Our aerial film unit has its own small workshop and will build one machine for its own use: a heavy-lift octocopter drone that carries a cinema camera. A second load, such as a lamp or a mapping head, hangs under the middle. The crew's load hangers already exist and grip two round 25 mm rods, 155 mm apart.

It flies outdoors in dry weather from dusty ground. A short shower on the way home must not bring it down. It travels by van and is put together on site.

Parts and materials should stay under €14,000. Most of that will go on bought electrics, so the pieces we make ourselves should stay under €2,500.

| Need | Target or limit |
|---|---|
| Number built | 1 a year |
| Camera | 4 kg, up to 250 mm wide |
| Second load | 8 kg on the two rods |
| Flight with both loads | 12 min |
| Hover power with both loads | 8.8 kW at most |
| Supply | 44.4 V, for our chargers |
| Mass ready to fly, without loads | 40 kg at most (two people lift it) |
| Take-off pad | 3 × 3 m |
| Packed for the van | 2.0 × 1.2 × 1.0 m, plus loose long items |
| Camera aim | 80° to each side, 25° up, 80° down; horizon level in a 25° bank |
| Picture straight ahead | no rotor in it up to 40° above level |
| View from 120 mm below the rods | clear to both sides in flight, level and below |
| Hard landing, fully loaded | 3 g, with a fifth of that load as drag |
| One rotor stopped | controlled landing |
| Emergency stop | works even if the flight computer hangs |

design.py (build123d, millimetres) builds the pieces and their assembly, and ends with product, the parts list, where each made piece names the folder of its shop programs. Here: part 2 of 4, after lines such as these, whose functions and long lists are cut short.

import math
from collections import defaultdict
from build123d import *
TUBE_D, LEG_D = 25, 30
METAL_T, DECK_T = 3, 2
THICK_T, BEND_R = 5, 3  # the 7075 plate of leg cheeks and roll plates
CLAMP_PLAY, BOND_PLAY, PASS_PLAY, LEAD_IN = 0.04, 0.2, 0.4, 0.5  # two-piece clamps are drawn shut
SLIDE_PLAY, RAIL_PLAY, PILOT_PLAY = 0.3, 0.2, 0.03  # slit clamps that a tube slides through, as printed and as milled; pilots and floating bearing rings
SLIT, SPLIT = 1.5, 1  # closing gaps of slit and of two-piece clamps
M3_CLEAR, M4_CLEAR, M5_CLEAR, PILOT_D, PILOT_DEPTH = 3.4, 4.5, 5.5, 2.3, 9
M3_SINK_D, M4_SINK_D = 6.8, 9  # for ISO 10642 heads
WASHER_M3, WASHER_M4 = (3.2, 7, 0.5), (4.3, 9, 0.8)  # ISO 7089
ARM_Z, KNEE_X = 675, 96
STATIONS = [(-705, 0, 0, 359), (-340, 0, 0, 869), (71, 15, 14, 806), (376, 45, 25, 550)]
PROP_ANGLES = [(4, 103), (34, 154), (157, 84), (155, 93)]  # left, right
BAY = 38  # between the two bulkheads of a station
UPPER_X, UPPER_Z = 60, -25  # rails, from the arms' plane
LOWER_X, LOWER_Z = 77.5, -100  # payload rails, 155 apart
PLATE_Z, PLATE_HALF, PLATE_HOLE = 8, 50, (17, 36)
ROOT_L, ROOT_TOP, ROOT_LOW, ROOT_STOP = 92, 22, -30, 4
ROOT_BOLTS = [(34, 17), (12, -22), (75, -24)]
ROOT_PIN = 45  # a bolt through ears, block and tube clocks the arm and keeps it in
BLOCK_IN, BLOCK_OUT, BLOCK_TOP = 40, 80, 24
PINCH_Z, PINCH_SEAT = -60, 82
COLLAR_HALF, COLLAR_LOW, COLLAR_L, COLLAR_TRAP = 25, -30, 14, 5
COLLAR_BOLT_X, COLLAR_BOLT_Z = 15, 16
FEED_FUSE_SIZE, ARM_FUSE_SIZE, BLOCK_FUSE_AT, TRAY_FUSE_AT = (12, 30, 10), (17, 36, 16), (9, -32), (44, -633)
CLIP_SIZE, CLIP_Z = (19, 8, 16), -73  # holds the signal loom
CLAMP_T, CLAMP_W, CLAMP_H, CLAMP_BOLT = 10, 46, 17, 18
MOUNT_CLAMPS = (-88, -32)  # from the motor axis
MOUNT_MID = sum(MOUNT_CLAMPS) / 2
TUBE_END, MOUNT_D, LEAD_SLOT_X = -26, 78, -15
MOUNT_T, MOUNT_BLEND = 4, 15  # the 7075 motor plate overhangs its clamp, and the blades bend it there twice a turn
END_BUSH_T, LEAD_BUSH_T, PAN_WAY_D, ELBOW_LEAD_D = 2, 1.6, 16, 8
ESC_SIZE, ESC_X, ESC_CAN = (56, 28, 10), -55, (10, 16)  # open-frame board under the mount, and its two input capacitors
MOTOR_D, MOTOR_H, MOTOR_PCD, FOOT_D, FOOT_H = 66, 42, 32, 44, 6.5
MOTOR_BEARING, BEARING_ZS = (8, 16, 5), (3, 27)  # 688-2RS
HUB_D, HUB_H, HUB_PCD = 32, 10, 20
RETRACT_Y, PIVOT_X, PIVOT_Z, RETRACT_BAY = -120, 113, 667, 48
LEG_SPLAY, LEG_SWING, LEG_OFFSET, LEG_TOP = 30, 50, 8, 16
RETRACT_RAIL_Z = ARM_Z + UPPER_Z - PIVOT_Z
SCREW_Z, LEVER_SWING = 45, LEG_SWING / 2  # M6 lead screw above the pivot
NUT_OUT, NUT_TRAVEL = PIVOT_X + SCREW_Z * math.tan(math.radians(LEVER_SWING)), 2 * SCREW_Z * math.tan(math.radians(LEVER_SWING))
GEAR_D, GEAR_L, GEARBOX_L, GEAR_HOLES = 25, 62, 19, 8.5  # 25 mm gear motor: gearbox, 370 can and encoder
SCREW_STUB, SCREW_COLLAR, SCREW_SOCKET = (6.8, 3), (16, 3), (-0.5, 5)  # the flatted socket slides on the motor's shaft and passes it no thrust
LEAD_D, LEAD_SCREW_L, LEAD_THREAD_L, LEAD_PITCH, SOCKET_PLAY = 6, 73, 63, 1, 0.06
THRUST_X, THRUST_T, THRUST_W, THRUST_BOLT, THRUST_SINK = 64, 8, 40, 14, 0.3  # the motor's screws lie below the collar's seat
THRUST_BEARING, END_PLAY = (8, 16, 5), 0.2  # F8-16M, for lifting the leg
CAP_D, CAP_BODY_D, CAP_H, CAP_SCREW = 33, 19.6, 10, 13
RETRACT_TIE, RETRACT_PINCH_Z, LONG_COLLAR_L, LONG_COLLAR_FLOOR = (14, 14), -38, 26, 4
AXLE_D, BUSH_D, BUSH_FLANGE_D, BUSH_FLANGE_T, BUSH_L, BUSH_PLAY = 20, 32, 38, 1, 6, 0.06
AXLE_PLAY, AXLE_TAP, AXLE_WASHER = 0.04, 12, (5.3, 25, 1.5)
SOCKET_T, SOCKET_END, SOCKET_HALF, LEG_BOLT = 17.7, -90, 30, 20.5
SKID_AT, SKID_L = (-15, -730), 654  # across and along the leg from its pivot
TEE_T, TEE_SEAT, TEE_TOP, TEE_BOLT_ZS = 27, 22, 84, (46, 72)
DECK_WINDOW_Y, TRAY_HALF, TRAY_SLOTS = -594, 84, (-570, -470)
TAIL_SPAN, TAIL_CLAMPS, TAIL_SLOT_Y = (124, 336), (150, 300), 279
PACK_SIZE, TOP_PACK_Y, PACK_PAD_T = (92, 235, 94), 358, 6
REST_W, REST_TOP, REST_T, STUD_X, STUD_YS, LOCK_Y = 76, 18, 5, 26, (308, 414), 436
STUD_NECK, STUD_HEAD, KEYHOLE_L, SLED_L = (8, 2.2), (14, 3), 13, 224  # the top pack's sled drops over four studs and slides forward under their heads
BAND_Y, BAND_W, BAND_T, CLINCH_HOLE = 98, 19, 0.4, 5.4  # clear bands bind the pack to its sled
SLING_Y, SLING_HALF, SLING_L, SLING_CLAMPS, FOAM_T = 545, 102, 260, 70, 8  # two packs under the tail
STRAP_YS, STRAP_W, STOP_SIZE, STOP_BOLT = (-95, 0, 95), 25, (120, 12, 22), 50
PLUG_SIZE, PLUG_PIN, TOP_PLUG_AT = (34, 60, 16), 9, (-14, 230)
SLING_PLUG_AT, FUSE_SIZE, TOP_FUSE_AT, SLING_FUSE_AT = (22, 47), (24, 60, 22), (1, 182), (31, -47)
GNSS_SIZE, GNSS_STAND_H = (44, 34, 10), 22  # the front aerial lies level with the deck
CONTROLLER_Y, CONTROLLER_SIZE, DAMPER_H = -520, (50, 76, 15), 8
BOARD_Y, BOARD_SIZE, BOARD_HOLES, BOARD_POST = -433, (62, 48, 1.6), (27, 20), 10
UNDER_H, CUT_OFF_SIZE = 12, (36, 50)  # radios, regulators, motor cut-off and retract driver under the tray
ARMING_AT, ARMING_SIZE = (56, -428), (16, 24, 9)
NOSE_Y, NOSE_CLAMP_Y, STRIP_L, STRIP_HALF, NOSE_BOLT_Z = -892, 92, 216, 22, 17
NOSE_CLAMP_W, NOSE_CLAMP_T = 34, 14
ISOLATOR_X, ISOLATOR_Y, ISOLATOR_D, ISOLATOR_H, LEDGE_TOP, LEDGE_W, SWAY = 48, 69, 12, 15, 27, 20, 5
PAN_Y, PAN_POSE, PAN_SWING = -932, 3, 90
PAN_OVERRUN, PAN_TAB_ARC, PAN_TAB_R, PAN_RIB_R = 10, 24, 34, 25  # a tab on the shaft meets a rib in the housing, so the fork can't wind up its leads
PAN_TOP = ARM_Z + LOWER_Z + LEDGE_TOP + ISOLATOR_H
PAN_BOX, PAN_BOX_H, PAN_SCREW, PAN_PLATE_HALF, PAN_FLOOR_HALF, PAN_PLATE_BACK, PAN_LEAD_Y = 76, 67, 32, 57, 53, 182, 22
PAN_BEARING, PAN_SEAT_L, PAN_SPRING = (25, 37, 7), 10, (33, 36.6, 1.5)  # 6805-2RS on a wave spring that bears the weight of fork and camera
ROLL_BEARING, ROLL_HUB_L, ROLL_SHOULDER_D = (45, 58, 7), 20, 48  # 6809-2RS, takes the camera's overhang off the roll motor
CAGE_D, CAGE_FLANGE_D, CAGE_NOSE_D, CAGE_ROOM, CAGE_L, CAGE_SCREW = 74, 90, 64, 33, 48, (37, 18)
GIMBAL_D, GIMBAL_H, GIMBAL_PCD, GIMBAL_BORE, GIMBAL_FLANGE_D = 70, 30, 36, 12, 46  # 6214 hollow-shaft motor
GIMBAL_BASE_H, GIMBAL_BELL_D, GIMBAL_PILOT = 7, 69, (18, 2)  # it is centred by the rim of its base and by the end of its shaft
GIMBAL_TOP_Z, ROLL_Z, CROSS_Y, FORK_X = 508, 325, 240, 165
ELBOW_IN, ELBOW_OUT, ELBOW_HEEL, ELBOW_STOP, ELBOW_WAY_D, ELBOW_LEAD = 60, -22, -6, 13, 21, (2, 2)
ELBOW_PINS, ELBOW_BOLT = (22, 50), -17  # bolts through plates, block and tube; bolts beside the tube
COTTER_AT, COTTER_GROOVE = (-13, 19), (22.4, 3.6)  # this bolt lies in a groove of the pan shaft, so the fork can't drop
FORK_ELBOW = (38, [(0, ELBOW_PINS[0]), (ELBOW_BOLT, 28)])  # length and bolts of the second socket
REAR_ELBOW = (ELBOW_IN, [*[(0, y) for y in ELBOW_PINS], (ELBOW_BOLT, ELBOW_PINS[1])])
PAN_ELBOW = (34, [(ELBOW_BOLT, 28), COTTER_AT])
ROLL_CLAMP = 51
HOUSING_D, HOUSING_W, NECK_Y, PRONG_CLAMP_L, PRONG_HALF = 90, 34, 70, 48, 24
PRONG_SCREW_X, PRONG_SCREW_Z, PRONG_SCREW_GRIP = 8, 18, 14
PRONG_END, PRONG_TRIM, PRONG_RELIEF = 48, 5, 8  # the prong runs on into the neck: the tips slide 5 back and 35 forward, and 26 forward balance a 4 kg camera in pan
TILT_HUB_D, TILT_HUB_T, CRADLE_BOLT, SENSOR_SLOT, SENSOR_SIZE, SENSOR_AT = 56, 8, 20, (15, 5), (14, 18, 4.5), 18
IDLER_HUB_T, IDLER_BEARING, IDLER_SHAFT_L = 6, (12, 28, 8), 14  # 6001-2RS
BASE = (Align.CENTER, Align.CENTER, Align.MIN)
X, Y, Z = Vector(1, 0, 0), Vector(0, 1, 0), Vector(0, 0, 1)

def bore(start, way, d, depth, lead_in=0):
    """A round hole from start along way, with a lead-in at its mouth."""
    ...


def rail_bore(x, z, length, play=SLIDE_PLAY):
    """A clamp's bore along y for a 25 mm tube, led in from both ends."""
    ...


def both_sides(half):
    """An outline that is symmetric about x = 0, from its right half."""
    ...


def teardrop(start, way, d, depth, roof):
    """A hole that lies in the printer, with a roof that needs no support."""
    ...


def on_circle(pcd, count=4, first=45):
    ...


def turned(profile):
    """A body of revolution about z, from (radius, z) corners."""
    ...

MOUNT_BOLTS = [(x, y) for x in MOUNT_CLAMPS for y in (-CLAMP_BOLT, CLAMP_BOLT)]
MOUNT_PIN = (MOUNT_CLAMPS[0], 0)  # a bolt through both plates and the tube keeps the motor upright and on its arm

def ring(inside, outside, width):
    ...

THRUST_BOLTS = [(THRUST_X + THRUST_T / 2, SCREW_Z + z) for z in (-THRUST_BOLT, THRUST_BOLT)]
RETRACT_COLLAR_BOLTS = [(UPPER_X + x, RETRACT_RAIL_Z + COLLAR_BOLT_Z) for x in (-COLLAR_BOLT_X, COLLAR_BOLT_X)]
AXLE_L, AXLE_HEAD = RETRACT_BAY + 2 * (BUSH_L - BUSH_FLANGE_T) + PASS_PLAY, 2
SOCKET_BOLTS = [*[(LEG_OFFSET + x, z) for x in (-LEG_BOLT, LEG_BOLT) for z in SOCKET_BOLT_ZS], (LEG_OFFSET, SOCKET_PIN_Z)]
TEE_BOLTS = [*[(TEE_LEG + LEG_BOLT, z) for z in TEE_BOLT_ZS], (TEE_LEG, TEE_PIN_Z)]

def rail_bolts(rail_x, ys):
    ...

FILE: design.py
def make_tail_deck():
    front, back = TAIL_SPAN
    with BuildPart() as piece:
        with BuildSketch():
            with Locations((0, (front + back) / 2)):
                RectangleRounded(2 * TRAY_HALF, back - front, 12)
            with Locations(*rail_bolts(UPPER_X, TAIL_CLAMPS)):
                Circle(M3_CLEAR / 2, mode=Mode.SUBTRACT)
            with Locations((-STUD_X, STUD_YS[0]), (STUD_X, STUD_YS[0])):
                Circle(M4_CLEAR / 2, mode=Mode.SUBTRACT)
            with Locations((TOP_PLUG_AT[0], TAIL_SLOT_Y)):
                RectangleRounded(PLUG_SIZE[0], 24, 6, mode=Mode.SUBTRACT)
        extrude(amount=DECK_T)
    return piece.part


DECK_TOP = UPPER_Z + CLAMP_H + DECK_T
STUDS = [(x, y) for y in STUD_YS for x in (-STUD_X, STUD_X)]


def make_pack_rest():
    """Lifts the top pack clear of the rail blocks; one foot stands on the tail deck, one on the station plate."""
    (front, back), plate, low = STUD_YS, PLATE_Z + DECK_T, REST_TOP - REST_T
    with BuildPart() as piece:
        with BuildSketch(Plane.YZ):
            Polygon((front - 10, DECK_TOP), (front + 10, DECK_TOP), (front + 10, low), (back - 10, low), (back - 10, plate), (back + 10, plate),
                    (back + 10, low), (LOCK_Y + 8, low), (LOCK_Y + 8, REST_TOP), (front - 10, REST_TOP), align=None)
        extrude(amount=REST_W / 2, both=True)
        for x, y in (*STUDS, (0, LOCK_Y)):
            bore((x, y, DECK_TOP), Z, M4_CLEAR, REST_TOP - DECK_TOP)
    return piece.part


STUD_H = STUD_NECK[1] + STUD_HEAD[1]


def make_pack_stud():
    (neck_d, neck_h), head = STUD_NECK, STUD_HEAD[0] / 2
    with BuildPart() as piece:
        add(turned([(0, 0), (neck_d / 2, 0), (neck_d / 2, neck_h), (head - LEAD_IN, neck_h), (head, neck_h + LEAD_IN), (head, STUD_H), (0, STUD_H)]))
        bore((0, 0, STUD_H), -Z, M4_CLEAR, STUD_H, (M4_SINK_D - M4_CLEAR) / 2)
    return piece.part


def make_pack_sled():
    with BuildPart() as piece:
        with BuildSketch():
            RectangleRounded(REST_W, SLED_L, 3)
            SlotOverall(130, 24, rotation=90, mode=Mode.SUBTRACT)
            with Locations(*[(x, y - TOP_PACK_Y - KEYHOLE_L / 2) for x, y in STUDS]):
                SlotCenterToCenter(KEYHOLE_L, STUD_NECK[0] + 1, rotation=90, mode=Mode.SUBTRACT)
                with Locations((0, -KEYHOLE_L / 2)):
                    Circle(STUD_HEAD[0] / 2 + 0.5, mode=Mode.SUBTRACT)
            with Locations((0, LOCK_Y - TOP_PACK_Y)):
                Circle(CLINCH_HOLE / 2, mode=Mode.SUBTRACT)
        extrude(amount=DECK_T)
    return piece.part


def pad(width, length, thick, radius=3):
    with BuildPart() as piece:
        with BuildSketch():
            RectangleRounded(width, length, radius)
        extrude(amount=thick)
    return piece.part


def make_sled_foam():
    """Keeps the top pack off the studs' heads."""
    with BuildPart() as piece:
        add(pad(REST_W, SLED_L, PACK_PAD_T))
        with BuildSketch():
            with Locations(*[(x, y - TOP_PACK_Y - KEYHOLE_L / 2) for x, y in STUDS]):
                SlotCenterToCenter(KEYHOLE_L, STUD_HEAD[0] + 2, rotation=90)
        extrude(amount=PACK_PAD_T, mode=Mode.SUBTRACT)
        bore((0, LOCK_Y - TOP_PACK_Y, 0), Z, 12, PACK_PAD_T)
    return piece.part


def make_pack_band():
    width, _, height = PACK_SIZE
    inside = both_sides([(REST_W / 2, -PACK_PAD_T - DECK_T), (width / 2, 0), (width / 2, height)])
    with BuildPart() as piece:
        with BuildSketch(Plane.XZ):
            Polygon(*inside, align=None)
            offset(amount=BAND_T, kind=Kind.INTERSECTION)
            Polygon(*inside, align=None, mode=Mode.SUBTRACT)
        extrude(amount=BAND_W / 2, both=True)
    return piece.part


def make_pack_foam():
    """Keeps the packs off the bolts' heads."""
    with BuildPart() as piece:
        add(pad(2 * PACK_SIZE[0], SLED_L, FOAM_T))
        for x, y in rail_bolts(LOWER_X, (-SLING_CLAMPS, SLING_CLAMPS)):
            bore((x, y, 0), Z, 12, FOAM_T)
    return piece.part


def make_pack_cells():
    width, length, height = PACK_SIZE
    with BuildPart() as piece:
        with Locations((0, 0, height / 2)):
            Box(width - 2, length - 2, height - 2)
    return piece.part


def make_pack_sleeve():
    """The shrink sleeve, open in an oval at the end where the leads leave."""
    width, length, height = PACK_SIZE
    with BuildPart() as piece:
        Box(width, length, height, align=BASE)
        chamfer(piece.edges(), 0.6)
        add(make_pack_cells(), mode=Mode.SUBTRACT)
        with BuildSketch(Plane.XZ.offset(length / 2)):
            with Locations((0, height / 2)):
                RectangleRounded(62, 80, 28)
        extrude(amount=-1, mode=Mode.SUBTRACT)
    return piece.part


STOP_YS = [end * (SLING_L - STOP_SIZE[1]) / 2 for end in (-1, 1)]
STOP_BOLTS = [(x, y) for y in STOP_YS for x in (-STOP_BOLT, STOP_BOLT)]


def make_battery_tray():
    with BuildPart() as piece:
        with BuildSketch():
            RectangleRounded(2 * SLING_HALF, SLING_L, 8)
            with Locations(*rail_bolts(LOWER_X, (-SLING_CLAMPS, SLING_CLAMPS)), *STOP_BOLTS):
                Circle(M3_CLEAR / 2, mode=Mode.SUBTRACT)
            with Locations(*[(0, y) for y in STRAP_YS]):
                with GridLocations(2 * PACK_SIZE[0] + 3, 0, 2, 1):
                    SlotOverall(STRAP_W + 6, 4, rotation=90, mode=Mode.SUBTRACT)
        extrude(amount=METAL_T)
    return piece.part


def make_pack_stop():
    """Keeps the two slung packs from sliding fore and aft."""
    with BuildPart() as piece:
        add(pad(*STOP_SIZE))
        for x in (-STOP_BOLT, STOP_BOLT):
            bore((x, 0, 0), Z, M3_CLEAR, STOP_SIZE[2])
    return piece.part


def make_pack_strap():
    width, height = 2 * PACK_SIZE[0] + 1, PACK_SIZE[2] + FOAM_T + METAL_T
    with BuildPart() as piece:
        with BuildSketch(Plane.XZ):
            RectangleRounded(width + 3, height + 3, 1.5)
            Rectangle(width, height, mode=Mode.SUBTRACT)
        extrude(amount=STRAP_W / 2, both=True)
    return piece.part


def make_pack_plug():
    # A pair of QS10-S anti-spark plugs, keyed by the chamfered side: drawn mated as one piece, though only the aircraft's half is stuck down
    width, length, height = PLUG_SIZE
    with BuildPart() as piece:
        with BuildSketch(Plane.XZ) as section:
            Rectangle(width, height, align=(Align.CENTER, Align.MIN))
            chamfer(section.vertices().group_by(Axis.X)[0], 3)
        extrude(amount=length / 2, both=True)
    return piece.part


def make_pack_fuse():
    return unit(*FUSE_SIZE)


def unit(width, length, height, sockets=1, aerial=0):
    """The case of a bought electronic unit, with plain sockets in both ends."""
    with BuildPart() as piece:
        with BuildSketch():
            RectangleRounded(width, length, 2)
        extrude(amount=height)
        chamfer(piece.edges().group_by(Axis.Z)[-1], 0.8)
        with Locations((0, 0, height / 2)):
            with GridLocations(width / sockets, length, sockets, 2):
                Box(width / sockets - 5, 1, height - 5, mode=Mode.SUBTRACT)
        if aerial:
            with Locations((0, 0, height)):
                Cylinder(3, aerial, align=BASE)
    return piece.part


def make_flight_controller():
    return unit(*CONTROLLER_SIZE, sockets=4)


def make_gel_damper():
    return turned([(0, 0), (6, 0), (6, 2), (4.5, DAMPER_H / 2), (6, DAMPER_H - 2), (6, DAMPER_H), (0, DAMPER_H)])


def make_gnss_receiver():
    with BuildPart() as piece:
        add(unit(*GNSS_SIZE))
        with Locations((0, 0, GNSS_SIZE[2])):
            Box(25, 25, 4, align=BASE)  # patch aerial
    return piece.part


def make_gnss_stand():
    width, length, _ = GNSS_SIZE
    with BuildPart() as piece:
        with BuildSketch():
            RectangleRounded(width, length, 3)
            RectangleRounded(width - 10, length - 10, 3, mode=Mode.SUBTRACT)
        extrude(amount=GNSS_STAND_H)
    return piece.part


def make_motor_cut_off():
    return unit(*CUT_OFF_SIZE, UNDER_H, sockets=2, aerial=45)


def make_radio():
    return unit(26, 44, UNDER_H, aerial=45)


def make_regulator():
    return unit(30, 44, UNDER_H, sockets=2)


def make_retract_driver():
    return unit(44, 30, UNDER_H, sockets=2)


def make_arming_switch():
    with BuildPart() as piece:
        add(unit(*ARMING_SIZE))
        with Locations((0, 0, ARMING_SIZE[2])):
            Cylinder(4.5, 3, align=BASE)
    return piece.part


def make_fault_monitor_board():
    with BuildPart() as piece:
        with BuildSketch():
            Rectangle(*BOARD_SIZE[:2])
            with GridLocations(2 * BOARD_HOLES[0], 2 * BOARD_HOLES[1], 2, 2):
                Circle(1.6, mode=Mode.SUBTRACT)
        extrude(amount=BOARD_SIZE[2])
    return piece.part


def make_board_carrier():
    with BuildPart() as piece:
        with BuildSketch():
            RectangleRounded(*BOARD_SIZE[:2], 4)
            RectangleRounded(BOARD_SIZE[0] - 20, BOARD_SIZE[1] - 20, 4, mode=Mode.SUBTRACT)
        extrude(amount=2)
        with GridLocations(2 * BOARD_HOLES[0], 2 * BOARD_HOLES[1], 2, 2):
            Cylinder(3.5, BOARD_POST, align=BASE)
            Cylinder(PILOT_D / 2, BOARD_POST, align=BASE, mode=Mode.SUBTRACT)
    return piece.part


# Nose
NOSE_BOLTS = [(y, z) for y in (-NOSE_CLAMP_Y, NOSE_CLAMP_Y) for z in (-NOSE_BOLT_Z, NOSE_BOLT_Z)]
LEDGE_START = LEDGE_TOP - METAL_T - BEND_R
LEDGE_L = LOWER_X - NOSE_CLAMP_W / 2 - METAL_T - BEND_R - (PAN_BOX / 2 + SWAY)
LEDGE_HOLES = [(x, LEDGE_TOP, LOWER_X - NOSE_CLAMP_W / 2 - ISOLATOR_X) for x in (-ISOLATOR_Y, ISOLATOR_Y)]


def make_nose_clamp():
    with BuildPart() as piece:
        with BuildSketch(Plane.XZ) as section:
            Rectangle(NOSE_CLAMP_W, 2 * STRIP_HALF)
            chamfer(section.vertices(), 1)
            Rectangle(SLIT, STRIP_HALF, align=(Align.CENTER, Align.MAX), mode=Mode.SUBTRACT)
        extrude(amount=NOSE_CLAMP_T / 2, both=True)
        rail_bore(0, 0, NOSE_CLAMP_T)
        for z in (-NOSE_BOLT_Z, NOSE_BOLT_Z):
            bore((-NOSE_CLAMP_W / 2, 0, z), X, M3_CLEAR, NOSE_CLAMP_W)
    return piece.part


def strip_outline(ledges):
    end, waist = STRIP_L / 2, STRIP_HALF - 7
    with BuildSketch() as strip:
        Polygon(*both_sides([(78, -waist), (85, -STRIP_HALF), (end, -STRIP_HALF), (end, STRIP_HALF), (85, STRIP_HALF), (85, waist)]), align=None)
        fillet([v for v in strip.vertices() if abs(v.X) > end - 1], 8)
        if ledges:
            with Locations((-ISOLATOR_Y, waist), (ISOLATOR_Y, waist)):
                Rectangle(LEDGE_W, LEDGE_START - waist, align=(Align.CENTER, Align.MIN))
        with Locations(*NOSE_BOLTS):
            Circle(M3_CLEAR / 2, mode=Mode.SUBTRACT)
        with GridLocations(50, 0, 3, 1):
            SlotOverall(40, 12, mode=Mode.SUBTRACT)
    return strip.sketch


def ledge_outline():
    """The flat of an isolator's ledge, y from the end of its bend."""
    with BuildSketch() as ledge:
        Rectangle(LEDGE_W, LEDGE_L, align=(Align.CENTER, Align.MIN))
        fillet(ledge.vertices().group_by(Axis.Y)[-1], 4)
    return ledge.sketch


def make_outer_nose_strip():
    with BuildPart() as piece:
        extrude(strip_outline(False), amount=METAL_T)
    return piece.part


def make_inner_nose_strip():
    bend = Axis((0, LEDGE_START, METAL_T + BEND_R), X)
    with BuildPart() as piece:
        extrude(strip_outline(True), amount=METAL_T)
        with BuildSketch(Plane.XZ.offset(-LEDGE_START)):
            with Locations((-ISOLATOR_Y, 0), (ISOLATOR_Y, 0)):
                Rectangle(LEDGE_W, METAL_T, align=(Align.CENTER, Align.MIN))
        revolve(axis=bend, revolution_arc=90)
        for x in (-ISOLATOR_Y, ISOLATOR_Y):
            extrude((Pos(x, LEDGE_START) * ledge_outline()).rotate(bend, 90), amount=METAL_T, dir=-Y)
        for spot in LEDGE_HOLES:
            bore(spot, -Y, M3_CLEAR, METAL_T)
    return piece.part


def make_isolator():
    r = ISOLATOR_D / 2
    with BuildPart() as piece:
        add(turned([(0, 0), (r, 0), (r, 3), (r - 1, ISOLATOR_H / 2), (r, ISOLATOR_H - 3), (r, ISOLATOR_H), (0, ISOLATOR_H)]))
        bore((0, 0, 0), Z, 3, 6)  # M3
        bore((0, 0, ISOLATOR_H), -Z, 3, 6)  # M3
    return piece.part


ISOLATORS = [(x, NOSE_Y - PAN_Y + y) for x in (-ISOLATOR_X, ISOLATOR_X) for y in (-ISOLATOR_Y, ISOLATOR_Y)]
PAN_SCREWS = [(x, y) for x in (-PAN_SCREW, PAN_SCREW) for y in (-PAN_SCREW, PAN_SCREW)]


def make_pan_plate():
    """Overhangs the four ledges, which catch it if the isolators tear."""
    with BuildPart() as piece:
        with BuildSketch() as plan:
            with BuildLine():
                Polyline((PAN_PLATE_HALF, -40), (PAN_PLATE_HALF, PAN_PLATE_BACK), (-PAN_PLATE_HALF, PAN_PLATE_BACK), (-PAN_PLATE_HALF, -40))
                ThreePointArc((-PAN_PLATE_HALF, -40), (0, -70), (PAN_PLATE_HALF, -40))
            make_face()
            fillet(plan.vertices(), 6)
            Circle(PAN_WAY_D / 2, mode=Mode.SUBTRACT)
            with Locations(*on_circle(GIMBAL_PCD), *ISOLATORS, *PAN_SCREWS):
                Circle(M3_CLEAR / 2, mode=Mode.SUBTRACT)
            with Locations((0, PAN_LEAD_Y)):
                Circle(4.5, mode=Mode.SUBTRACT)  # the pan motor's leads
        extrude(amount=METAL_T)
    return piece.part


def make_cable_ring():
    """Keeps the gimbal leads' slack loop round the pan axis."""
    return turned([(28, 0), (35, 0), (35, 5), (34, 6), (29, 6), (28, 5)])


def ring_sector(inside, outside, height, arc):
    """A part of a ring that stands on z = 0, its middle toward y."""
    with BuildSketch(Plane.XZ) as section:
        with Locations((inside, 0)):
            Rectangle(outside - inside, height, align=(Align.MIN, Align.MIN))
    revolve(section.sketch.rotate(Axis.Z, 90 - arc / 2), Axis.Z, arc)


def make_pan_stop():
    """Lies under the four screws of the pan shaft's flange; the head's silicone bobbins cushion its blow."""
    with BuildPart() as piece:
        Cylinder(GIMBAL_FLANGE_D / 2, DECK_T, align=BASE)
        ring_sector(GIMBAL_PCD / 2, PAN_TAB_R, DECK_T, PAN_TAB_ARC)
        fillet([edge for edge in piece.edges().filter_by(Axis.Z) if edge.center().Y > GIMBAL_PCD / 2], 1)
        bore((0, 0, 0), Z, PAN_SHOULDER_D + PASS_PLAY, DECK_T)
        for x, y in on_circle(GIMBAL_PCD):
            bore((x, y, 0), Z, M3_CLEAR, DECK_T)
    return piece.part


def make_pan_housing():
    """Its mouth centres on the motor's base, in line with the bearing's seat; the ends of its rib stop the pan."""
    room, mouth = GIMBAL_D / 2 + 1, (GIMBAL_D + PILOT_PLAY) / 2
    with BuildPart() as piece:
        with BuildSketch():
            RectangleRounded(PAN_BOX, PAN_BOX, 3)
        extrude(amount=PAN_BOX_H)
        bore((0, 0, PAN_BOX_H), -Z, 2 * mouth, GIMBAL_BASE_H, LEAD_IN)
        add(turned([(0, PAN_SEAT_L), (room, PAN_SEAT_L), (room, PAN_BOX_H - GIMBAL_BASE_H - 2), (mouth, PAN_BOX_H - GIMBAL_BASE_H), (0, PAN_BOX_H - GIMBAL_BASE_H)]), mode=Mode.SUBTRACT)
        ring_sector(PAN_RIB_R, room + 1, PAN_BOX_H - GIMBAL_H - 2, 360 - 2 * (PAN_SWING + PAN_OVERRUN) - PAN_TAB_ARC)
        bore((0, 0, 0), Z, PAN_BEARING[1] + PILOT_PLAY, PAN_SEAT_L, LEAD_IN)  # a 6805 floats in it
        for x, y in PAN_SCREWS:
            bore((x, y, 0), Z, PILOT_D, PILOT_DEPTH)
            bore((x, y, PAN_BOX_H), -Z, PILOT_D, PILOT_DEPTH)
    return piece.part


def make_pan_floor():
    with BuildPart() as piece:
        with BuildSketch():
            RectangleRounded(2 * PAN_FLOOR_HALF, 2 * PAN_FLOOR_HALF, 4)
            Circle(PAN_BEARING[1] / 2 - 3, mode=Mode.SUBTRACT)
            with Locations(*PAN_SCREWS):
                Circle(M3_CLEAR / 2, mode=Mode.SUBTRACT)
        extrude(amount=DECK_T)
    return piece.part


PAN_SHAFT_L = PAN_TOP - GIMBAL_H - GIMBAL_TOP_Z - ELBOW_STOP
PAN_SHOULDER = PAN_BOX_H - GIMBAL_H - PAN_BEARING[2] - PAN_SPRING[2]
PAN_SHAFT_BORE, PAN_SHOULDER_D = GIMBAL_PILOT[0], 28
COTTER_Z = PAN_SHAFT_L + ELBOW_STOP - COTTER_AT[1]


def make_pan_shaft():
    inside, flange, seat = PAN_SHAFT_BORE / 2, GIMBAL_FLANGE_D / 2, PAN_BEARING[0] / 2
    root, low, high = COTTER_GROOVE[0] / 2, COTTER_Z - COTTER_GROOVE[1] / 2, COTTER_Z + COTTER_GROOVE[1] / 2
    with BuildPart() as piece:
        add(turned([(inside, LEAD_IN), (inside + LEAD_IN, 0), (flange, 0), (flange, METAL_T), (PAN_SHOULDER_D / 2, METAL_T), (PAN_SHOULDER_D / 2, PAN_SHOULDER), (seat, PAN_SHOULDER),
                    (seat, low), (root, low), (root, high), (seat, high), (seat, PAN_SHAFT_L - LEAD_IN), (seat - LEAD_IN, PAN_SHAFT_L), (inside, PAN_SHAFT_L)]))
        for x, y in on_circle(GIMBAL_PCD):
            bore((x, y, 0), Z, M3_CLEAR, METAL_T)
    return piece.part


def make_gimbal_stator():
    """Base with the encoder, bearing tower and wound stack."""
    with BuildPart() as piece:
        add(turned([(9.05, 0), (GIMBAL_D / 2, 0), (GIMBAL_D / 2, GIMBAL_BASE_H), (14, GIMBAL_BASE_H), (14, 8.5), (31, 8.5), (31, 22.5), (9.05, 22.5)]))
        with Locations((0, 0, 15.5)):
            with PolarLocations(26, 12):
                Box(12, 2, 14, mode=Mode.SUBTRACT)
        for x, y in on_circle(GIMBAL_PCD):
            bore((x, y, 0), Z, 3, 7)  # M3
    return piece.part


def make_gimbal_rotor():
    """Magnet bell with its hollow shaft."""
    bell, pilot, end = GIMBAL_BELL_D / 2, (GIMBAL_PILOT[0] - PILOT_PLAY) / 2, GIMBAL_H + GIMBAL_PILOT[1]
    with BuildPart() as piece:
        add(turned([(GIMBAL_BORE / 2, 0.5), (9, 0.5), (9, 22.5), (11, 22.5), (11, 23.5), (31.5, 23.5), (31.5, 8), (bell, 8), (bell, GIMBAL_H - 1),
                    (bell - 1, GIMBAL_H), (pilot, GIMBAL_H), (pilot, end), (GIMBAL_BORE / 2, end)]))
        for x, y in on_circle(GIMBAL_PCD):
            bore((x, y, GIMBAL_H), -Z, 3, 6.5)  # M3
    return piece.part


ELBOW_BOLTS = [*[(x, 0) for x in ELBOW_PINS], (ELBOW_PINS[1], ELBOW_BOLT), (22, 22)]


def elbow_plan(length, bolts):
    """The corner of two tubes along x and y."""
    with BuildSketch() as plan:
        Polygon((ELBOW_OUT, ELBOW_HEEL), (ELBOW_HEEL, ELBOW_OUT), (ELBOW_IN, ELBOW_OUT), (ELBOW_IN, 24), (24, length), (ELBOW_OUT, length), align=None)
        fillet([v for v in plan.vertices() if max(v.X, v.Y) > 0], 3)
        with Locations(*ELBOW_BOLTS, *bolts):
            Circle(M3_CLEAR / 2, mode=Mode.SUBTRACT)
        with Locations(ELBOW_LEAD):
            Circle(ELBOW_LEAD_D / 2, mode=Mode.SUBTRACT)  # a lead may leave here
    return plan.sketch


def elbow_block(length, bolts, play=BOND_PLAY):
    """Stands on its heel, a tube to either side of y; the cables pass through it."""
    with BuildPart() as piece:
        extrude(elbow_plan(length, bolts).rotate(Axis.Z, 45), amount=CLAMP_H, both=True)
        Sphere(ELBOW_WAY_D / 2 + 0.5, mode=Mode.SUBTRACT)
        for way, mouth, room in ((X.rotate(Axis.Z, 45), ELBOW_IN, BOND_PLAY), (Y.rotate(Axis.Z, 45), length, play)):
            bore(way * mouth, -way, TUBE_D + room, mouth - ELBOW_STOP, LEAD_IN)
            bore(way * mouth, -way, ELBOW_WAY_D, mouth)
    return piece.part


def make_elbow():
    """Cross tube and prong are bonded in and pinned to the corner plates."""
    return elbow_block(*FORK_ELBOW)


def make_rear_elbow():
    """Both sockets are deep, for fork and camera hang from it with 16 N m."""
    return elbow_block(*REAR_ELBOW)


def make_pan_elbow():
    """The pan tube is bonded in and pinned; the pan shaft's side is slit, so the fork comes off."""
    with BuildPart() as piece:
        add(elbow_block(*PAN_ELBOW, SLIDE_PLAY))
        with Locations(Rot(0, 0, 45)):
            Box(ELBOW_IN, ELBOW_IN, SLIT, align=(Align.MAX, Align.MIN, Align.CENTER), mode=Mode.SUBTRACT)
    return piece.part


def corner_plate(length, bolts):
    with BuildPart() as piece:
        extrude(elbow_plan(length, bolts), amount=DECK_T)
    return piece.part


def make_corner_plate():
    return corner_plate(*FORK_ELBOW)


def make_rear_corner_plate():
    return corner_plate(*REAR_ELBOW)


def make_pan_corner_plate():
    return corner_plate(*PAN_ELBOW)


ROLL_BOLTS = [(x, y) for x in (-ROLL_CLAMP, ROLL_CLAMP) for y in (-CLAMP_BOLT, 0, CLAMP_BOLT)]
CAGE_SCREWS = [(i * CAGE_SCREW[0], k * CAGE_SCREW[1]) for i in (-1, 1) for k in (-1, 1)]
ROLL_SHOULDER = CAGE_L - GIMBAL_H - ROLL_BEARING[2]


def make_roll_cage():
    """Centres on the roll motor's base and carries the output bearing ahead of it."""
    mouth, seat = (GIMBAL_D + PILOT_PLAY) / 2, (ROLL_BEARING[1] + PILOT_PLAY) / 2
    with BuildPart() as piece:
        add(turned([(0, 0), (CAGE_FLANGE_D / 2, 0), (CAGE_FLANGE_D / 2, THICK_T), (CAGE_D / 2, THICK_T), (CAGE_D / 2, CAGE_ROOM + METAL_T), (CAGE_NOSE_D / 2, CAGE_ROOM + METAL_T),
                    (CAGE_NOSE_D / 2, CAGE_L), (0, CAGE_L)]))
        bore((0, 0, 0), Z, 2 * mouth, CAGE_ROOM, LEAD_IN)
        bore((0, 0, CAGE_L), -Z, 2 * seat, CAGE_L, LEAD_IN)  # a 6809 floats in it
        for x, y in CAGE_SCREWS:
            bore((x, y, 0), Z, 3, THICK_T)  # M3
    return piece.part


def make_roll_hub():
    seat, shoulder = ROLL_BEARING[0] / 2, ROLL_SHOULDER_D / 2
    with BuildPart() as piece:
        add(turned([(0, 0), (shoulder, 0), (shoulder, ROLL_SHOULDER), (seat, ROLL_SHOULDER), (seat, ROLL_HUB_L - LEAD_IN), (seat - LEAD_IN, ROLL_HUB_L), (0, ROLL_HUB_L)]))
        bore((0, 0, 0), Z, GIMBAL_PILOT[0], ROLL_HUB_L, LEAD_IN)
        for x, y in on_circle(GIMBAL_PCD):
            bore((x, y, 0), Z, M3_CLEAR, ROLL_HUB_L)
    return piece.part


def roll_plate_outline():
    with BuildSketch() as plan:
        RectangleRounded(2 * ROLL_CLAMP + CLAMP_T + 2, CLAMP_W + 2, 5)
        Circle(GIMBAL_BORE / 2 + 5, mode=Mode.SUBTRACT)
    return plan.sketch


def make_roll_plate():
    with BuildPart() as piece:
        extrude(roll_plate_outline(), amount=THICK_T)
        for x, y in (*on_circle(GIMBAL_PCD), *ROLL_BOLTS, *CAGE_SCREWS):
            bore((x, y, 0), Z, M3_CLEAR, THICK_T)
    return piece.part


def make_prong_clamp():
    """Slides on the prong to balance the camera, and carries a housing on its front face, y = 0."""
    with BuildPart() as piece:
        with BuildSketch(Plane.XZ) as section:
            Rectangle(HOUSING_W, 2 * PRONG_HALF)
            chamfer(section.vertices(), 2)
            Rectangle(SLIT, PRONG_HALF, align=(Align.CENTER, Align.MAX), mode=Mode.SUBTRACT)
            with Locations((0, PRONG_HALF)):
                Rectangle(SLIT, PRONG_RELIEF, align=(Align.CENTER, Align.MAX), mode=Mode.SUBTRACT)  # the seam along its top lets the jaws close
        extrude(amount=-PRONG_CLAMP_L)
        bore((0, PRONG_CLAMP_L, 0), -Y, TUBE_D + SLIDE_PLAY, PRONG_CLAMP_L, LEAD_IN)
        bore((-HOUSING_W / 2, PRONG_CLAMP_L / 2, -PRONG_SCREW_Z), X, M3_CLEAR, HOUSING_W)
        for x in (-PRONG_SCREW_X, PRONG_SCREW_X):
            bore((x, 0, PRONG_SCREW_Z), Y, M3_CLEAR, PRONG_CLAMP_L)
            bore((x, PRONG_SCREW_GRIP, PRONG_SCREW_Z), Y, 6.2, PRONG_CLAMP_L)
    return piece.part


def fork_housing():
    """The drum at a prong's tip: z is the tilt axis, its outer face is z = 0, its neck lies toward y."""
    with BuildPart() as piece:
        with BuildSketch() as plan:
            Circle(HOUSING_D / 2)
            Rectangle(2 * PRONG_HALF, NECK_Y, align=(Align.CENTER, Align.MIN))
            fillet([v for v in plan.vertices() if 20 < v.Y < NECK_Y - 1], 15)
        extrude(amount=HOUSING_W)
        teardrop((0, NECK_Y, HOUSING_W / 2), -Y, TUBE_D + PASS_PLAY, NECK_Y - PRONG_END + PRONG_TRIM, roof=Z)
    return piece.part


def insert_holes(up):
    for z in (-PRONG_SCREW_X, PRONG_SCREW_X):
        bore((up * PRONG_SCREW_Z, NECK_Y, HOUSING_W / 2 + z), -Y, 4, 8)


def make_tilt_housing():
    with BuildPart() as piece:
        add(fork_housing())
        bore((0, 0, HOUSING_W), -Z, GIMBAL_D + 3, GIMBAL_H, LEAD_IN)
        teardrop((0, NECK_Y, 9), -Y, 8, NECK_Y - GIMBAL_D / 2, roof=Z)  # cable way
        with Locations((0, -2, 1.4)):
            Box(4, PRONG_END + 2, 8, align=(Align.CENTER, Align.MIN, Align.MIN), mode=Mode.SUBTRACT)  # behind the motor to its hollow shaft
        for x, y in on_circle(GIMBAL_PCD):
            bore((x, y, 0), Z, M3_CLEAR, HOUSING_W)
        insert_holes(1)
    return piece.part


ENCODER_D, ENCODER_L = 22, 16.5  # 1.5 from its magnet


def make_idler_housing():
    with BuildPart() as piece:
        add(fork_housing())
        with BuildSketch(Plane.XY.offset(HOUSING_W)):
            Circle(GIMBAL_D / 2 + 1.5)
            Circle(IDLER_BEARING[1] / 2 + 6, mode=Mode.SUBTRACT)
        extrude(amount=6 - HOUSING_W, mode=Mode.SUBTRACT)
        bore((0, 0, HOUSING_W), -Z, IDLER_BEARING[1], IDLER_BEARING[2], LEAD_IN)  # seat of a 6001
        bore((0, 0, 0), Z, ENCODER_D + 2, HOUSING_W)
        bore((0, 0, 11), -X, 8, HOUSING_D / 2)  # cable way
        insert_holes(-1)
    return piece.part


def make_idler_encoder():
    return turned([(0, -4), (15, -4), (16, -3), (16, 0), (ENCODER_D / 2, 0), (ENCODER_D / 2, ENCODER_L), (0, ENCODER_L)])


def make_tilt_hub():
    """The camera cradle bolts to its two M5 holes, over the sensor's slot; the bore and the slot's other half are the way for the camera's own lead."""
    rim = TILT_HUB_D / 2
    with BuildPart() as piece:
        add(turned([(0, 0), (rim, 0), (rim, TILT_HUB_T - LEAD_IN), (rim - LEAD_IN, TILT_HUB_T), (0, TILT_HUB_T)]))
        bore((0, 0, 0), Z, GIMBAL_PILOT[0], TILT_HUB_T, LEAD_IN)
        with Locations((0, 0, TILT_HUB_T - SENSOR_SLOT[1])):
            Box(SENSOR_SLOT[0], TILT_HUB_D + 2, SENSOR_SLOT[1], align=BASE, mode=Mode.SUBTRACT)
        for x in (-CRADLE_BOLT, CRADLE_BOLT):
            bore((x, 0, 0), Z, 5, TILT_HUB_T)  # M5
        for x, y in on_circle(GIMBAL_PCD):
            bore((x, y, TILT_HUB_T), -Z, M3_CLEAR, TILT_HUB_T, (M3_SINK_D - M3_CLEAR) / 2)
    return piece.part


def make_camera_sensor():
    return pad(*SENSOR_SIZE, radius=1)


IDLER_STEP, IDLER_STEP_D, IDLER_TAP = 1, 16, 10
CLIP_GROOVE = (10, 1.25)  # for a DIN 6799 10


def make_idler_hub():
    r, face, (groove, width) = IDLER_BEARING[0] / 2, -IDLER_STEP - IDLER_BEARING[2], CLIP_GROOVE
    with BuildPart() as piece:
        add(turned([(0, -IDLER_SHAFT_L), (r - LEAD_IN, -IDLER_SHAFT_L), (r, LEAD_IN - IDLER_SHAFT_L), (r, face - width), (groove / 2, face - width), (groove / 2, face), (r, face),
                    (r, -IDLER_STEP), (IDLER_STEP_D / 2, -IDLER_STEP), (IDLER_STEP_D / 2, 0), (GIMBAL_FLANGE_D / 2, 0), (GIMBAL_FLANGE_D / 2, IDLER_HUB_T - LEAD_IN),
                    (GIMBAL_FLANGE_D / 2 - LEAD_IN, IDLER_HUB_T), (0, IDLER_HUB_T)]))
        bore((0, 0, IDLER_HUB_T), -Z, 5, IDLER_TAP + 3)
        bore((0, 0, IDLER_HUB_T), -Z, 6, IDLER_TAP)  # M6
        bore((GIMBAL_PCD / 2, 0, 0), Z, 4, IDLER_HUB_T)
    return piece.part


def make_gimbal_controller():
    return unit(76, 30, 10, sockets=4)


def make_gimbal_capacitor():
    return turned([(0, 0), (12, 0), (12, 9), (11, 10), (0, 10)])


def make_gimbal_regulator():
    return unit(42, 34, 15, sockets=2)


def make_gimbal_plug():
    with BuildPart() as piece:
        with GridLocations(18, 0, 2, 1):
            Box(16, 28, 13, align=BASE)
        Box(4, 24, 10, align=BASE)
    return piece.part


def make_lead_plug():
    return unit(10, 14, 9)


# Standard parts
def screw(d, length, head_d, head_h, dome=0.0):
    """A socket screw; dome is the radius of a button or pan head's flat top."""
    r, tip = d / 2, 0.12 * d
    crown = [(head_d / 2, 0.2 * head_h), (0.42 * head_d, 0.6 * head_h), (dome, head_h)] if dome else [(head_d / 2, 0.9 * head_h), (0.45 * head_d, head_h)]
    with BuildPart() as piece:
        add(turned([(0, -length), (r - tip, -length), (r, tip - length), (r, 0), (head_d / 2, 0), *crown, (0, head_h)]))
        with BuildSketch(Plane.XY.offset(head_h)):
            RegularPolygon(d * (0.31 if dome else 0.38), 6, major_radius=False)
        extrude(amount=-0.55 * head_h, mode=Mode.SUBTRACT)
    return piece.part


def cap_screw(d, length):
    return screw(d, length, {3: 5.5, 4: 7}[d], d)


def button_screw(d, length):
    return screw(d, length, 1.9 * d, 0.55 * d, dome=0.42 * d)


def countersunk_screw(d, length):
    r, tip = d / 2, 0.1 * d
    with BuildPart() as piece:
        add(turned([(0, -length), (r - tip, -length), (r, tip - length), (r, -0.62 * d), (1.12 * d, 0), (0, 0)]))
        with BuildSketch():
            RegularPolygon(0.31 * d, 6, major_radius=False)
        extrude(amount=-0.4 * d, mode=Mode.SUBTRACT)
    return piece.part


def thrust_ring(play):
    # A ring with half of the balls and cage
    inside, outside, height = THRUST_BEARING
    return ring(inside + play, outside, height / 2)


def disc_magnet():
    return turned([(0, 0), (3, 0), (3, 3), (0, 3)])

def tapping_screw():
    with BuildPart() as piece:
        add(turned([(0, -9.5), (0.3, -9.5), (1.45, -7.2), (1.45, 0), (2.75, 0), (2.75, 1.4), (1.8, 2.4), (0, 2.4)]))
        with Locations((0, 0, 2.4)):
            with PolarLocations(0, 2, angular_range=180):
                Box(2.8, 0.7, 2.4, mode=Mode.SUBTRACT)
    return piece.part


def lock_nut(d):
    flats, body, height = {3: (5.5, 2.4, 4), 4: (7, 3.2, 5), 5: (8, 4.7, 6.2)}[d]
    with BuildPart() as piece:
        with BuildSketch():
            RegularPolygon(flats / 2, 6, major_radius=False)
        extrude(amount=body)
        Cylinder(0.45 * flats, height, align=BASE)
        bore((0, 0, 0), Z, d, height)
    return piece.part


def clinch_nut():
    return turned([(2, -0.9), (CLINCH_HOLE / 2, -0.9), (CLINCH_HOLE / 2, 0), (3.95, 0), (3.95, 2), (2, 2)])


def thumb_screw():
    return turned([(0, -10), (2, -10), (2, 0), (4, 0), (4, 6), (8, 6), (8, 9.5), (0, 9.5)])  # DIN 464 M4x10


def heat_insert():
    return turned([(1.5, -6), (2, -6), (2, 0), (1.5, 0)])


def e_clip():
    with BuildPart() as piece:
        with BuildSketch():
            Circle(10)
            Circle(CLIP_GROOVE[0] / 2, mode=Mode.SUBTRACT)
            Rectangle(12, 8.4, align=(Align.MIN, Align.CENTER), mode=Mode.SUBTRACT)
        extrude(amount=1.2)
    return piece.part


# Layout: where each copy stands, which body it belongs to and how it goes in
places, bodies = defaultdict(list), defaultdict(list, frame=[])
joins, joints, drives, loops, couples, stops, cables, tools = [], [], [], [], [], [], [], []
SIDES = {-1: "left", 1: "right"}
WORLD = Location()
FLIP, UPRIGHT, ALONG_Y = Rot(180, 0, 0), Rot(90, 0, 0), Rot(0, 0, 90)


def place(piece, at, body="frame"):
    places[piece].append(at)
    bodies[body].append(name := f"{piece}-{len(places[piece])}")
    return name


def copies(piece, shape):
    return [at * shape for at in places[piece]]


def point(frame, *xyz):
    return (frame * Pos(*xyz)).position


def heading(frame, way):
    return point(frame, *way) - frame.position


def listed(vector):
    return [round(v, 4) + 0 for v in vector]


def facing(frame, xyz, way):
    """The place of a part whose z points along way."""
    return frame * Location(Plane(xyz, x_dir=Y if abs(way.X) > 0.5 else X, z_dir=way))


def put(names, frame=WORLD, way=None, travel=0):
    step = {"put": [names] if isinstance(names, str) else list(names)}
    return step | ({"from": listed(heading(frame, way)), "travel": travel} if way else {})


def group(name, steps, frame=WORLD, way=None, travel=0):
    return [{"group": name, "steps": steps}, put("@" + name, frame, way, travel)]


def screws(piece, frame, spots, way, travel=30, body="frame"):
    """Screws whose heads bear at the spots and point along way."""
    return [put([place(piece, facing(frame, spot, way), body) for spot in spots], frame, way, travel)]


def bolts(piece, frame, spots, way, grip, body="frame", travel=75):
    """The same with a lock nut at the far side of the grip."""
    nut = "Lock nut M4" if "M4" in piece else "Lock nut M3"
    return screws(piece, frame, spots, way, travel, body) + screws(nut, frame, [Vector(spot) - way * grip for spot in spots], -way, 25, body)


def pinch_bolt(frame, spot, grip):
    """An M4 bolt along x across a printed block's slit, with a washer at both ends; it is drawn tight once the rails are in."""
    washers = screws("Washer M4", frame, [spot], X, 40) + screws("Washer M4", frame, [Vector(spot) - X * grip], -X, 20)
    return washers + bolts("Bolt M4x50", frame, [Vector(spot) + X * WASHER_M4[2]], X, grip + 2 * WASHER_M4[2])


def clamp_halves(frames, tubes):
    """Upper and lower halves round a tube that lies along each frame's x."""
    upper, lower = [place("Tube clamp", f) for f in frames], [place("Tube clamp", f * FLIP) for f in frames]
    joins.extend([half, tube_name, "clamp"] for halves in (upper, lower) for half, tube_name in zip(halves, tubes))
    return upper, lower


def stick(piece, at, on, way=Z, travel=20, body="frame"):
    """A small unit stuck to a face."""
    joins.append([name := place(piece, at, body), on, "glue"])  # double-sided foam tape or its own adhesive back, which peel off for a change
    return name, put(name, WORLD, way, travel)


def hinge(name, on, at, axis, **more):
    joints.append({"name": name, "type": "hinge", "on": on, "moves": name, "at": listed(at), "axis": listed(axis), **more})


def station_frame(station):
    return Pos(0, STATIONS[station][0], ARM_Z)


def arm_frame(station, side):
    sweep = STATIONS[station][1]
    return station_frame(station) * Pos(side * KNEE_X, 0, 0) * Rot(0, 0, sweep if side > 0 else 180 - sweep)


def side_frame(frame, side):
    return frame * Rot(0, 0, 90 - 90 * side)


def collars(piece, frame, side, rail_z, face):
    """A collar before and one behind a station."""
    return [place(piece, frame * Pos(side * UPPER_X, end * face, rail_z) * Rot(0, 0, 90 - 90 * end)) for end in (-1, 1)]


def block_fuse_seat(station, side, end):
    """On the inner face of a rail block, the sockets up and down."""
    return station_frame(station) * Location(Plane((side * BLOCK_IN, end * BLOCK_FUSE_AT[0], BLOCK_FUSE_AT[1]), x_dir=-Y * side, z_dir=-X * side))


rail_blocks, root_blocks = defaultdict(list), {}


def build_station(station):
    frame, root = station_frame(station), STATIONS[station][2]
    kinds = {2: ("Swept front bulkhead", "Swept rear bulkhead"), 3: ("Tail front bulkhead", "Tail rear bulkhead")}.get(station, ("Bulkhead", "Bulkhead"))
    front, rear = (place(kind, frame * Pos(0, face * (BAY + METAL_T) / 2, 0)) for kind, face in zip(kinds, (-1, 1)))
    face, seat = BAY / 2 + METAL_T, BAY / 2 + METAL_T + COLLAR_L - COLLAR_TRAP
    blocks, pairs = [], []
    for side in SIDES:
        root_blocks[station, side] = place("Root block", arm_frame(station, side) * Pos(root, 0, 0))
        rail_blocks[side].append(place("Rail block" if station < 2 else "Tail rail block", side_frame(frame, side)))
        blocks += [root_blocks[station, side], rail_blocks[side][-1]]
        pairs.append(collars("Rail collar", frame, side, UPPER_Z, face))
    steps = [put(rear), put(blocks, frame, -Y, 120), put(front, frame, -Y, 120), put([p[0] for p in pairs], frame, -Y, 30), put([p[1] for p in pairs], frame, Y, 90)]
    spots = [(side * UPPER_X + x, -seat, UPPER_Z + COLLAR_BOLT_Z) for side in SIDES for x in (-COLLAR_BOLT_X, COLLAR_BOLT_X)]
    steps += bolts("Bolt M4x70", frame, spots, -Y, 2 * seat)
    for side in SIDES:
        steps += bolts("Bolt M4x50", arm_frame(station, side), [(root + x, -side * face, z) for x, z in ROOT_BOLTS], -Y * side, 2 * face)
        steps += pinch_bolt(side_frame(frame, side), (PINCH_SEAT, 0, PINCH_Z), PINCH_SEAT - BLOCK_IN)
        steps.append(stick("Cable clip", side_frame(frame * Pos(side * BLOCK_IN, 0, CLIP_Z), side), rail_blocks[side][-1], -Z, 60)[1])
    steps += [stick("Arm fuse", block_fuse_seat(station, -1, end), rail_blocks[-1][-1], Z, 90)[1] for end in SIDES]
    if station == 0:
        steps.append(stick("Feed fuse", block_fuse_seat(station, 1, -1), rail_blocks[1][-1], Z, 90)[1])
    return steps


def build_arm(station, side):
    _, _, root, reach = STATIONS[station]
    arm, rotor = arm_frame(station, side), f"{SIDES[side]} rotor {station + 1}"
    mount = arm * Pos(reach, 0, 0)
    tube_name = place(("Front arm", "Long arm", "Swept arm", "Rear arm")[station], arm * Pos(root + ROOT_STOP, 0, 0))
    joins.append([root_blocks[station, side], tube_name, "clamp"])
    upper, lower = clamp_halves([mount * Pos(x, 0, 0) for x in MOUNT_CLAMPS], [tube_name] * 2)
    under = mount * Pos(0, 0, -CLAMP_H - DECK_T)
    low_plate = place("Mount lower plate", under)
    joins.append([bush := place("Arm end bush", facing(mount, (TUBE_END + END_BUSH_T, 0, 0), -X)), tube_name, "glue"])
    steps = [put(tube_name), put(bush, mount, X, 20), put(upper, mount, Z, 30), put(lower, mount, -Z, 30), put(place("Motor plate", mount * Pos(0, 0, CLAMP_H)), mount, Z, 20), put(low_plate, mount, -Z, 20)]
    steps += bolts("Clamp bolt M3x45", mount, [(x, y, CLAMP_H + MOUNT_T) for x, y in (*MOUNT_BOLTS, MOUNT_PIN)], Z, 2 * CLAMP_H + MOUNT_T + DECK_T)
    controller, tie = place("Speed controller", under * Pos(ESC_X, 0, 0)), place("Cable tie", under * Pos(MOUNT_MID, 0, 0))
    joins.extend([[tie, controller, "tie"], [tie, low_plate, "tie"]])
    steps += [put(controller, mount, -Z, 20), {"put": [tie], "in_place": "tied"}]
    seat = mount * Pos(0, 0, CLAMP_H + MOUNT_T)
    spun = Pos(seat.position) * Rot(0, 0, PROP_ANGLES[station][side > 0])
    fixed = [place("Motor base", seat), place("Motor stator", seat), *[place("Motor bearing", seat * Pos(0, 0, z)) for z in BEARING_ZS]]
    moving = [place(piece, spun, rotor) for piece in ("Motor magnet ring", "Motor bell", "Motor shaft")]
    steps += [put(fixed + moving, mount, Z, 50), *screws("Motor screw M4x10, thread lock", mount, [(x, y, CLAMP_H) for x, y in on_circle(MOTOR_PCD)], -Z, 50)]
    hand = side * (-1) ** station
    blade = place("CCW propeller" if hand > 0 else "CW propeller", spun * Pos(0, 0, MOTOR_H), rotor)
    last = [put(blade, spun, Z, 40), put(place("Propeller plate", spun * Pos(0, 0, MOTOR_H + HUB_H), rotor), spun, Z, 20)]
    last += screws("Propeller screw M3x20, thread lock", spun, [(x, y, MOTOR_H + HUB_H + DECK_T) for x, y in on_circle(HUB_PCD)], Z, body=rotor)
    hinge(rotor, "frame", seat.position, Z * hand)  # four screws on a circle carry the torque, so either hand stays tight
    drives.append({"joint": rotor, "by": [fixed[1], moving[0]], "rated": 2.5, "peak": 3.8, "speed": 5500 * 6})  # 0.056 N m per A: 45 A and 68 A
    pin = bolts("Bolt M4x50", arm, [(root + ROOT_PIN, -side * (BAY / 2 + METAL_T), 0)], -Y * side, BAY + 2 * METAL_T)
    return group(f"{SIDES[side]} arm {station + 1}", steps, arm, X, ROOT_L + 10) + pin, last


RETRACT = Pos(0, RETRACT_Y, PIVOT_Z)
retract_blocks, trunnions = {}, {}


def build_retract():
    half, face = RETRACT_BAY / 2, RETRACT_BAY / 2 + METAL_T
    front, rear = (place("Retract plate", RETRACT * Pos(0, y, 0) * UPRIGHT) for y in (-half, face))
    bushes = {end: [place("Pivot bush", facing(RETRACT, (side * PIVOT_X, end * (half - BUSH_FLANGE_T), 0), Y * end)) for side in SIDES] for end in (-1, 1)}
    steps, pairs = [put(rear), put(bushes[1], RETRACT, -Y, 20)], []
    for side, hand in SIDES.items():
        frame, screw_body, nut_body = side_frame(RETRACT, side), f"{hand} lead screw", f"{hand} retract nut"
        line = frame * Pos(0, 0, SCREW_Z) * Rot(0, 90, 0) * Rot(0, 0, 180)  # z along the screw, x up
        retract_blocks[side] = place("Retract block", frame)
        case, shaft = place("Retract motor", line * Pos(0, 0, THRUST_X)), place("Retract motor shaft", line * Pos(0, 0, THRUST_X), screw_body)
        seat = line * Pos(0, 0, THRUST_X + THRUST_T)
        lead_screw = place("Lead screw", seat, screw_body)
        trunnions[side] = place("Trunnion nut", frame * Pos(NUT_OUT, 0, SCREW_Z) * UPRIGHT, nut_body)
        race = seat * Pos(0, 0, SCREW_COLLAR[1])
        rings = [place("Thrust bearing shaft ring", race, screw_body), place("Thrust bearing housing ring", race * Pos(0, 0, THRUST_BEARING[2] / 2))]
        jack = [put(place("Thrust block", frame * Pos(THRUST_X, 0, SCREW_Z))), put([case, shaft], seat, -Z, 30)]
        jack += screws("Gear motor screw M3x12, thread lock", seat, [(x, 0, -THRUST_SINK) for x in (-GEAR_HOLES, GEAR_HOLES)], Z)
        jack += [put(lead_screw, seat, Z, 20), put(rings, seat, Z, 80), put(place("Thrust cap", seat), seat, Z, 80)]
        jack += [*screws("Screw M3x10, nylon patch", seat, [(0, y, METAL_T) for y in (-CAP_SCREW, CAP_SCREW)], Z, 90), put(trunnions[side], seat, Z, 30)]
        drive = [put(retract_blocks[side]), *pinch_bolt(frame, (BLOCK_OUT, 0, RETRACT_PINCH_Z), BLOCK_OUT - BLOCK_IN), *group(f"{hand} screw jack", jack, frame, X, 90)]
        steps += group(f"{hand} retract drive", drive, RETRACT, -Y, 70)
        pairs.append(collars("Retract collar", RETRACT, side, RETRACT_RAIL_Z, face))
        leg, outward = f"{hand} retract", heading(frame, X)
        hinge(leg, "frame", point(frame, PIVOT_X, 0, 0), heading(frame, -Y), range=[0, LEG_SWING])
        joints.append({"name": nut_body, "type": "slide", "on": "frame", "moves": nut_body, "at": listed(point(frame, NUT_OUT, 0, SCREW_Z)), "axis": listed(-outward), "range": [0, round(NUT_TRAVEL, 2)]})
        hinge(screw_body, "frame", line.position, outward)
        loops.append({"between": [leg, nut_body], "type": "slot", "at": listed(point(frame, NUT_OUT, 0, SCREW_Z)), "axis": [0, 1, 0], "along": listed(heading(frame, Z.rotate(Axis.Y, LEVER_SWING)))})
        couples.append({"follows": screw_body, "drive": nut_body, "ratio": 360 / LEAD_PITCH, "between": [lead_screw, trunnions[side]]})
        stops.extend({"joint": nut_body, "at": at, "between": [trunnions[side], front]} for at in (0, round(NUT_TRAVEL, 2)))
        drives.append({"joint": leg, "by": [case, shaft], "rated": 5.5, "peak": 17, "speed": 6})
    steps += group("front retract plate", [put(front), put(bushes[-1], RETRACT, Y, 20)], RETRACT, -Y, 30)
    steps += [put([p[0] for p in pairs], RETRACT, -Y, 40), put([p[1] for p in pairs], RETRACT, Y, 40)]
    steps += bolts("Bolt M4x70", RETRACT, [(side * x, -face - LONG_COLLAR_FLOOR, z) for side in SIDES for x, z in RETRACT_COLLAR_BOLTS], -Y, 2 * (face + LONG_COLLAR_FLOOR), travel=100)
    return steps + bolts("Bolt M4x60", RETRACT, [(side * x, -face, z) for side in SIDES for x, z in (*THRUST_BOLTS, RETRACT_TIE)], -Y, 2 * face)


def build_leg(side):
    body, frame = f"{SIDES[side]} retract", side_frame(RETRACT, side)
    leg = frame * Pos(PIVOT_X, 0, 0) * Rot(0, -LEG_SPLAY, 0)
    tee = leg * Pos(SKID_AT[0], 0, SKID_AT[1])
    level = tee * Rot(0, LEG_SPLAY, 0)
    tube_name = place("Leg", leg * Pos(LEG_OFFSET, 0, -LEG_TOP) * Rot(0, 90, 0), body)
    halves, foot_tee = [place(piece, leg, body) for piece in ("Leg socket A", "Leg socket B")], place("Skid tee", tee, body)
    skid = place("Skid", level * Pos(0, -SKID_L / 2, 0) * ALONG_Y, body)
    feet = [place("Foot", level * Rot(0, 0, 90 - 90 * end) * Pos(0, SKID_L / 2, 0), body) for end in (-1, 1)]
    axle = place("Pivot axle", facing(leg, (0, -AXLE_L / 2, 0), Y), body)
    joins.extend([*[[other, tube_name, "clamp"] for other in (*halves, foot_tee)], *[[skid, other, "glue"] for other in (foot_tee, *feet)]])
    steps = [put(tube_name), put(halves[0], leg, Y, 30), put(halves[1], leg, -Y, 30), put(foot_tee, leg, -Z, 70)]
    steps += [put(place(piece, leg * Pos(0, y, 0) * UPRIGHT, body), leg, way, 20) for piece, y, way in (("Countersunk cheek", -SOCKET_T, -Y), ("Tapped cheek", SOCKET_T + THICK_T, Y))]
    steps += screws("Cheek screw M4x45, nylon patch", leg, [(x, -SOCKET_T - THICK_T, z) for x, z in SOCKET_BOLTS], -Y, 60, body)
    steps += bolts("Bolt M4x50", tee, [(x, -side * (TEE_T - COLLAR_TRAP), z) for x, z in TEE_BOLTS], -Y * side, 2 * (TEE_T - COLLAR_TRAP), body)
    steps += [put(skid, leg, Y, SKID_L), put(feet[0], leg, -Y, 40), put(feet[1], leg, Y, 40)]
    keeper = screws("Axle washer", leg, [(0, AXLE_L / 2, 0)], Y, 20, body) + screws("Axle screw M5x12, nylon patch", leg, [(0, AXLE_L / 2 + AXLE_WASHER[2], 0)], Y, 20, body)
    built, way_in = group(f"{SIDES[side]} leg", steps)
    way_in["path"] = [listed(heading(frame, move.rotate(Axis.Y, LEVER_SWING))) for move in (-Z * 18, X * 140)]  # off the nut's pins, then out of the bay
    return [built, way_in, put(axle, leg, -Y, 70), *keeper]


def rail_frames(rail_x, rail_z, ys):
    return [Pos(side * rail_x, y, ARM_Z + rail_z) * Rot(0, 0, -90 * side) for y in ys for side in SIDES]


DECK = Pos(0, 0, ARM_Z + DECK_TOP)
TRAY_TOP = ARM_Z + UPPER_Z - CLAMP_H
TRAY_LOW = TRAY_TOP - DECK_T
UNDER_TRAY = {"Regulator": [(-18, -625), (18, -625)], "Feed fuse": [(side * TRAY_FUSE_AT[0], TRAY_FUSE_AT[1]) for side in SIDES], "Radio receiver": [(-33, CONTROLLER_Y)],
              "Telemetry radio": [(33, CONTROLLER_Y)], "Motor cut-off": [(0, CONTROLLER_Y)], "Retract driver": [(0, -432)]}
FRONT_GNSS = Pos(0, DECK_WINDOW_Y - 3, TRAY_TOP + GNSS_STAND_H)
REAR_GNSS = station_frame(2) * Pos(0, 0, PLATE_Z + DECK_T)
BOARD_TOP = TRAY_TOP + BOARD_POST + BOARD_SIZE[2]
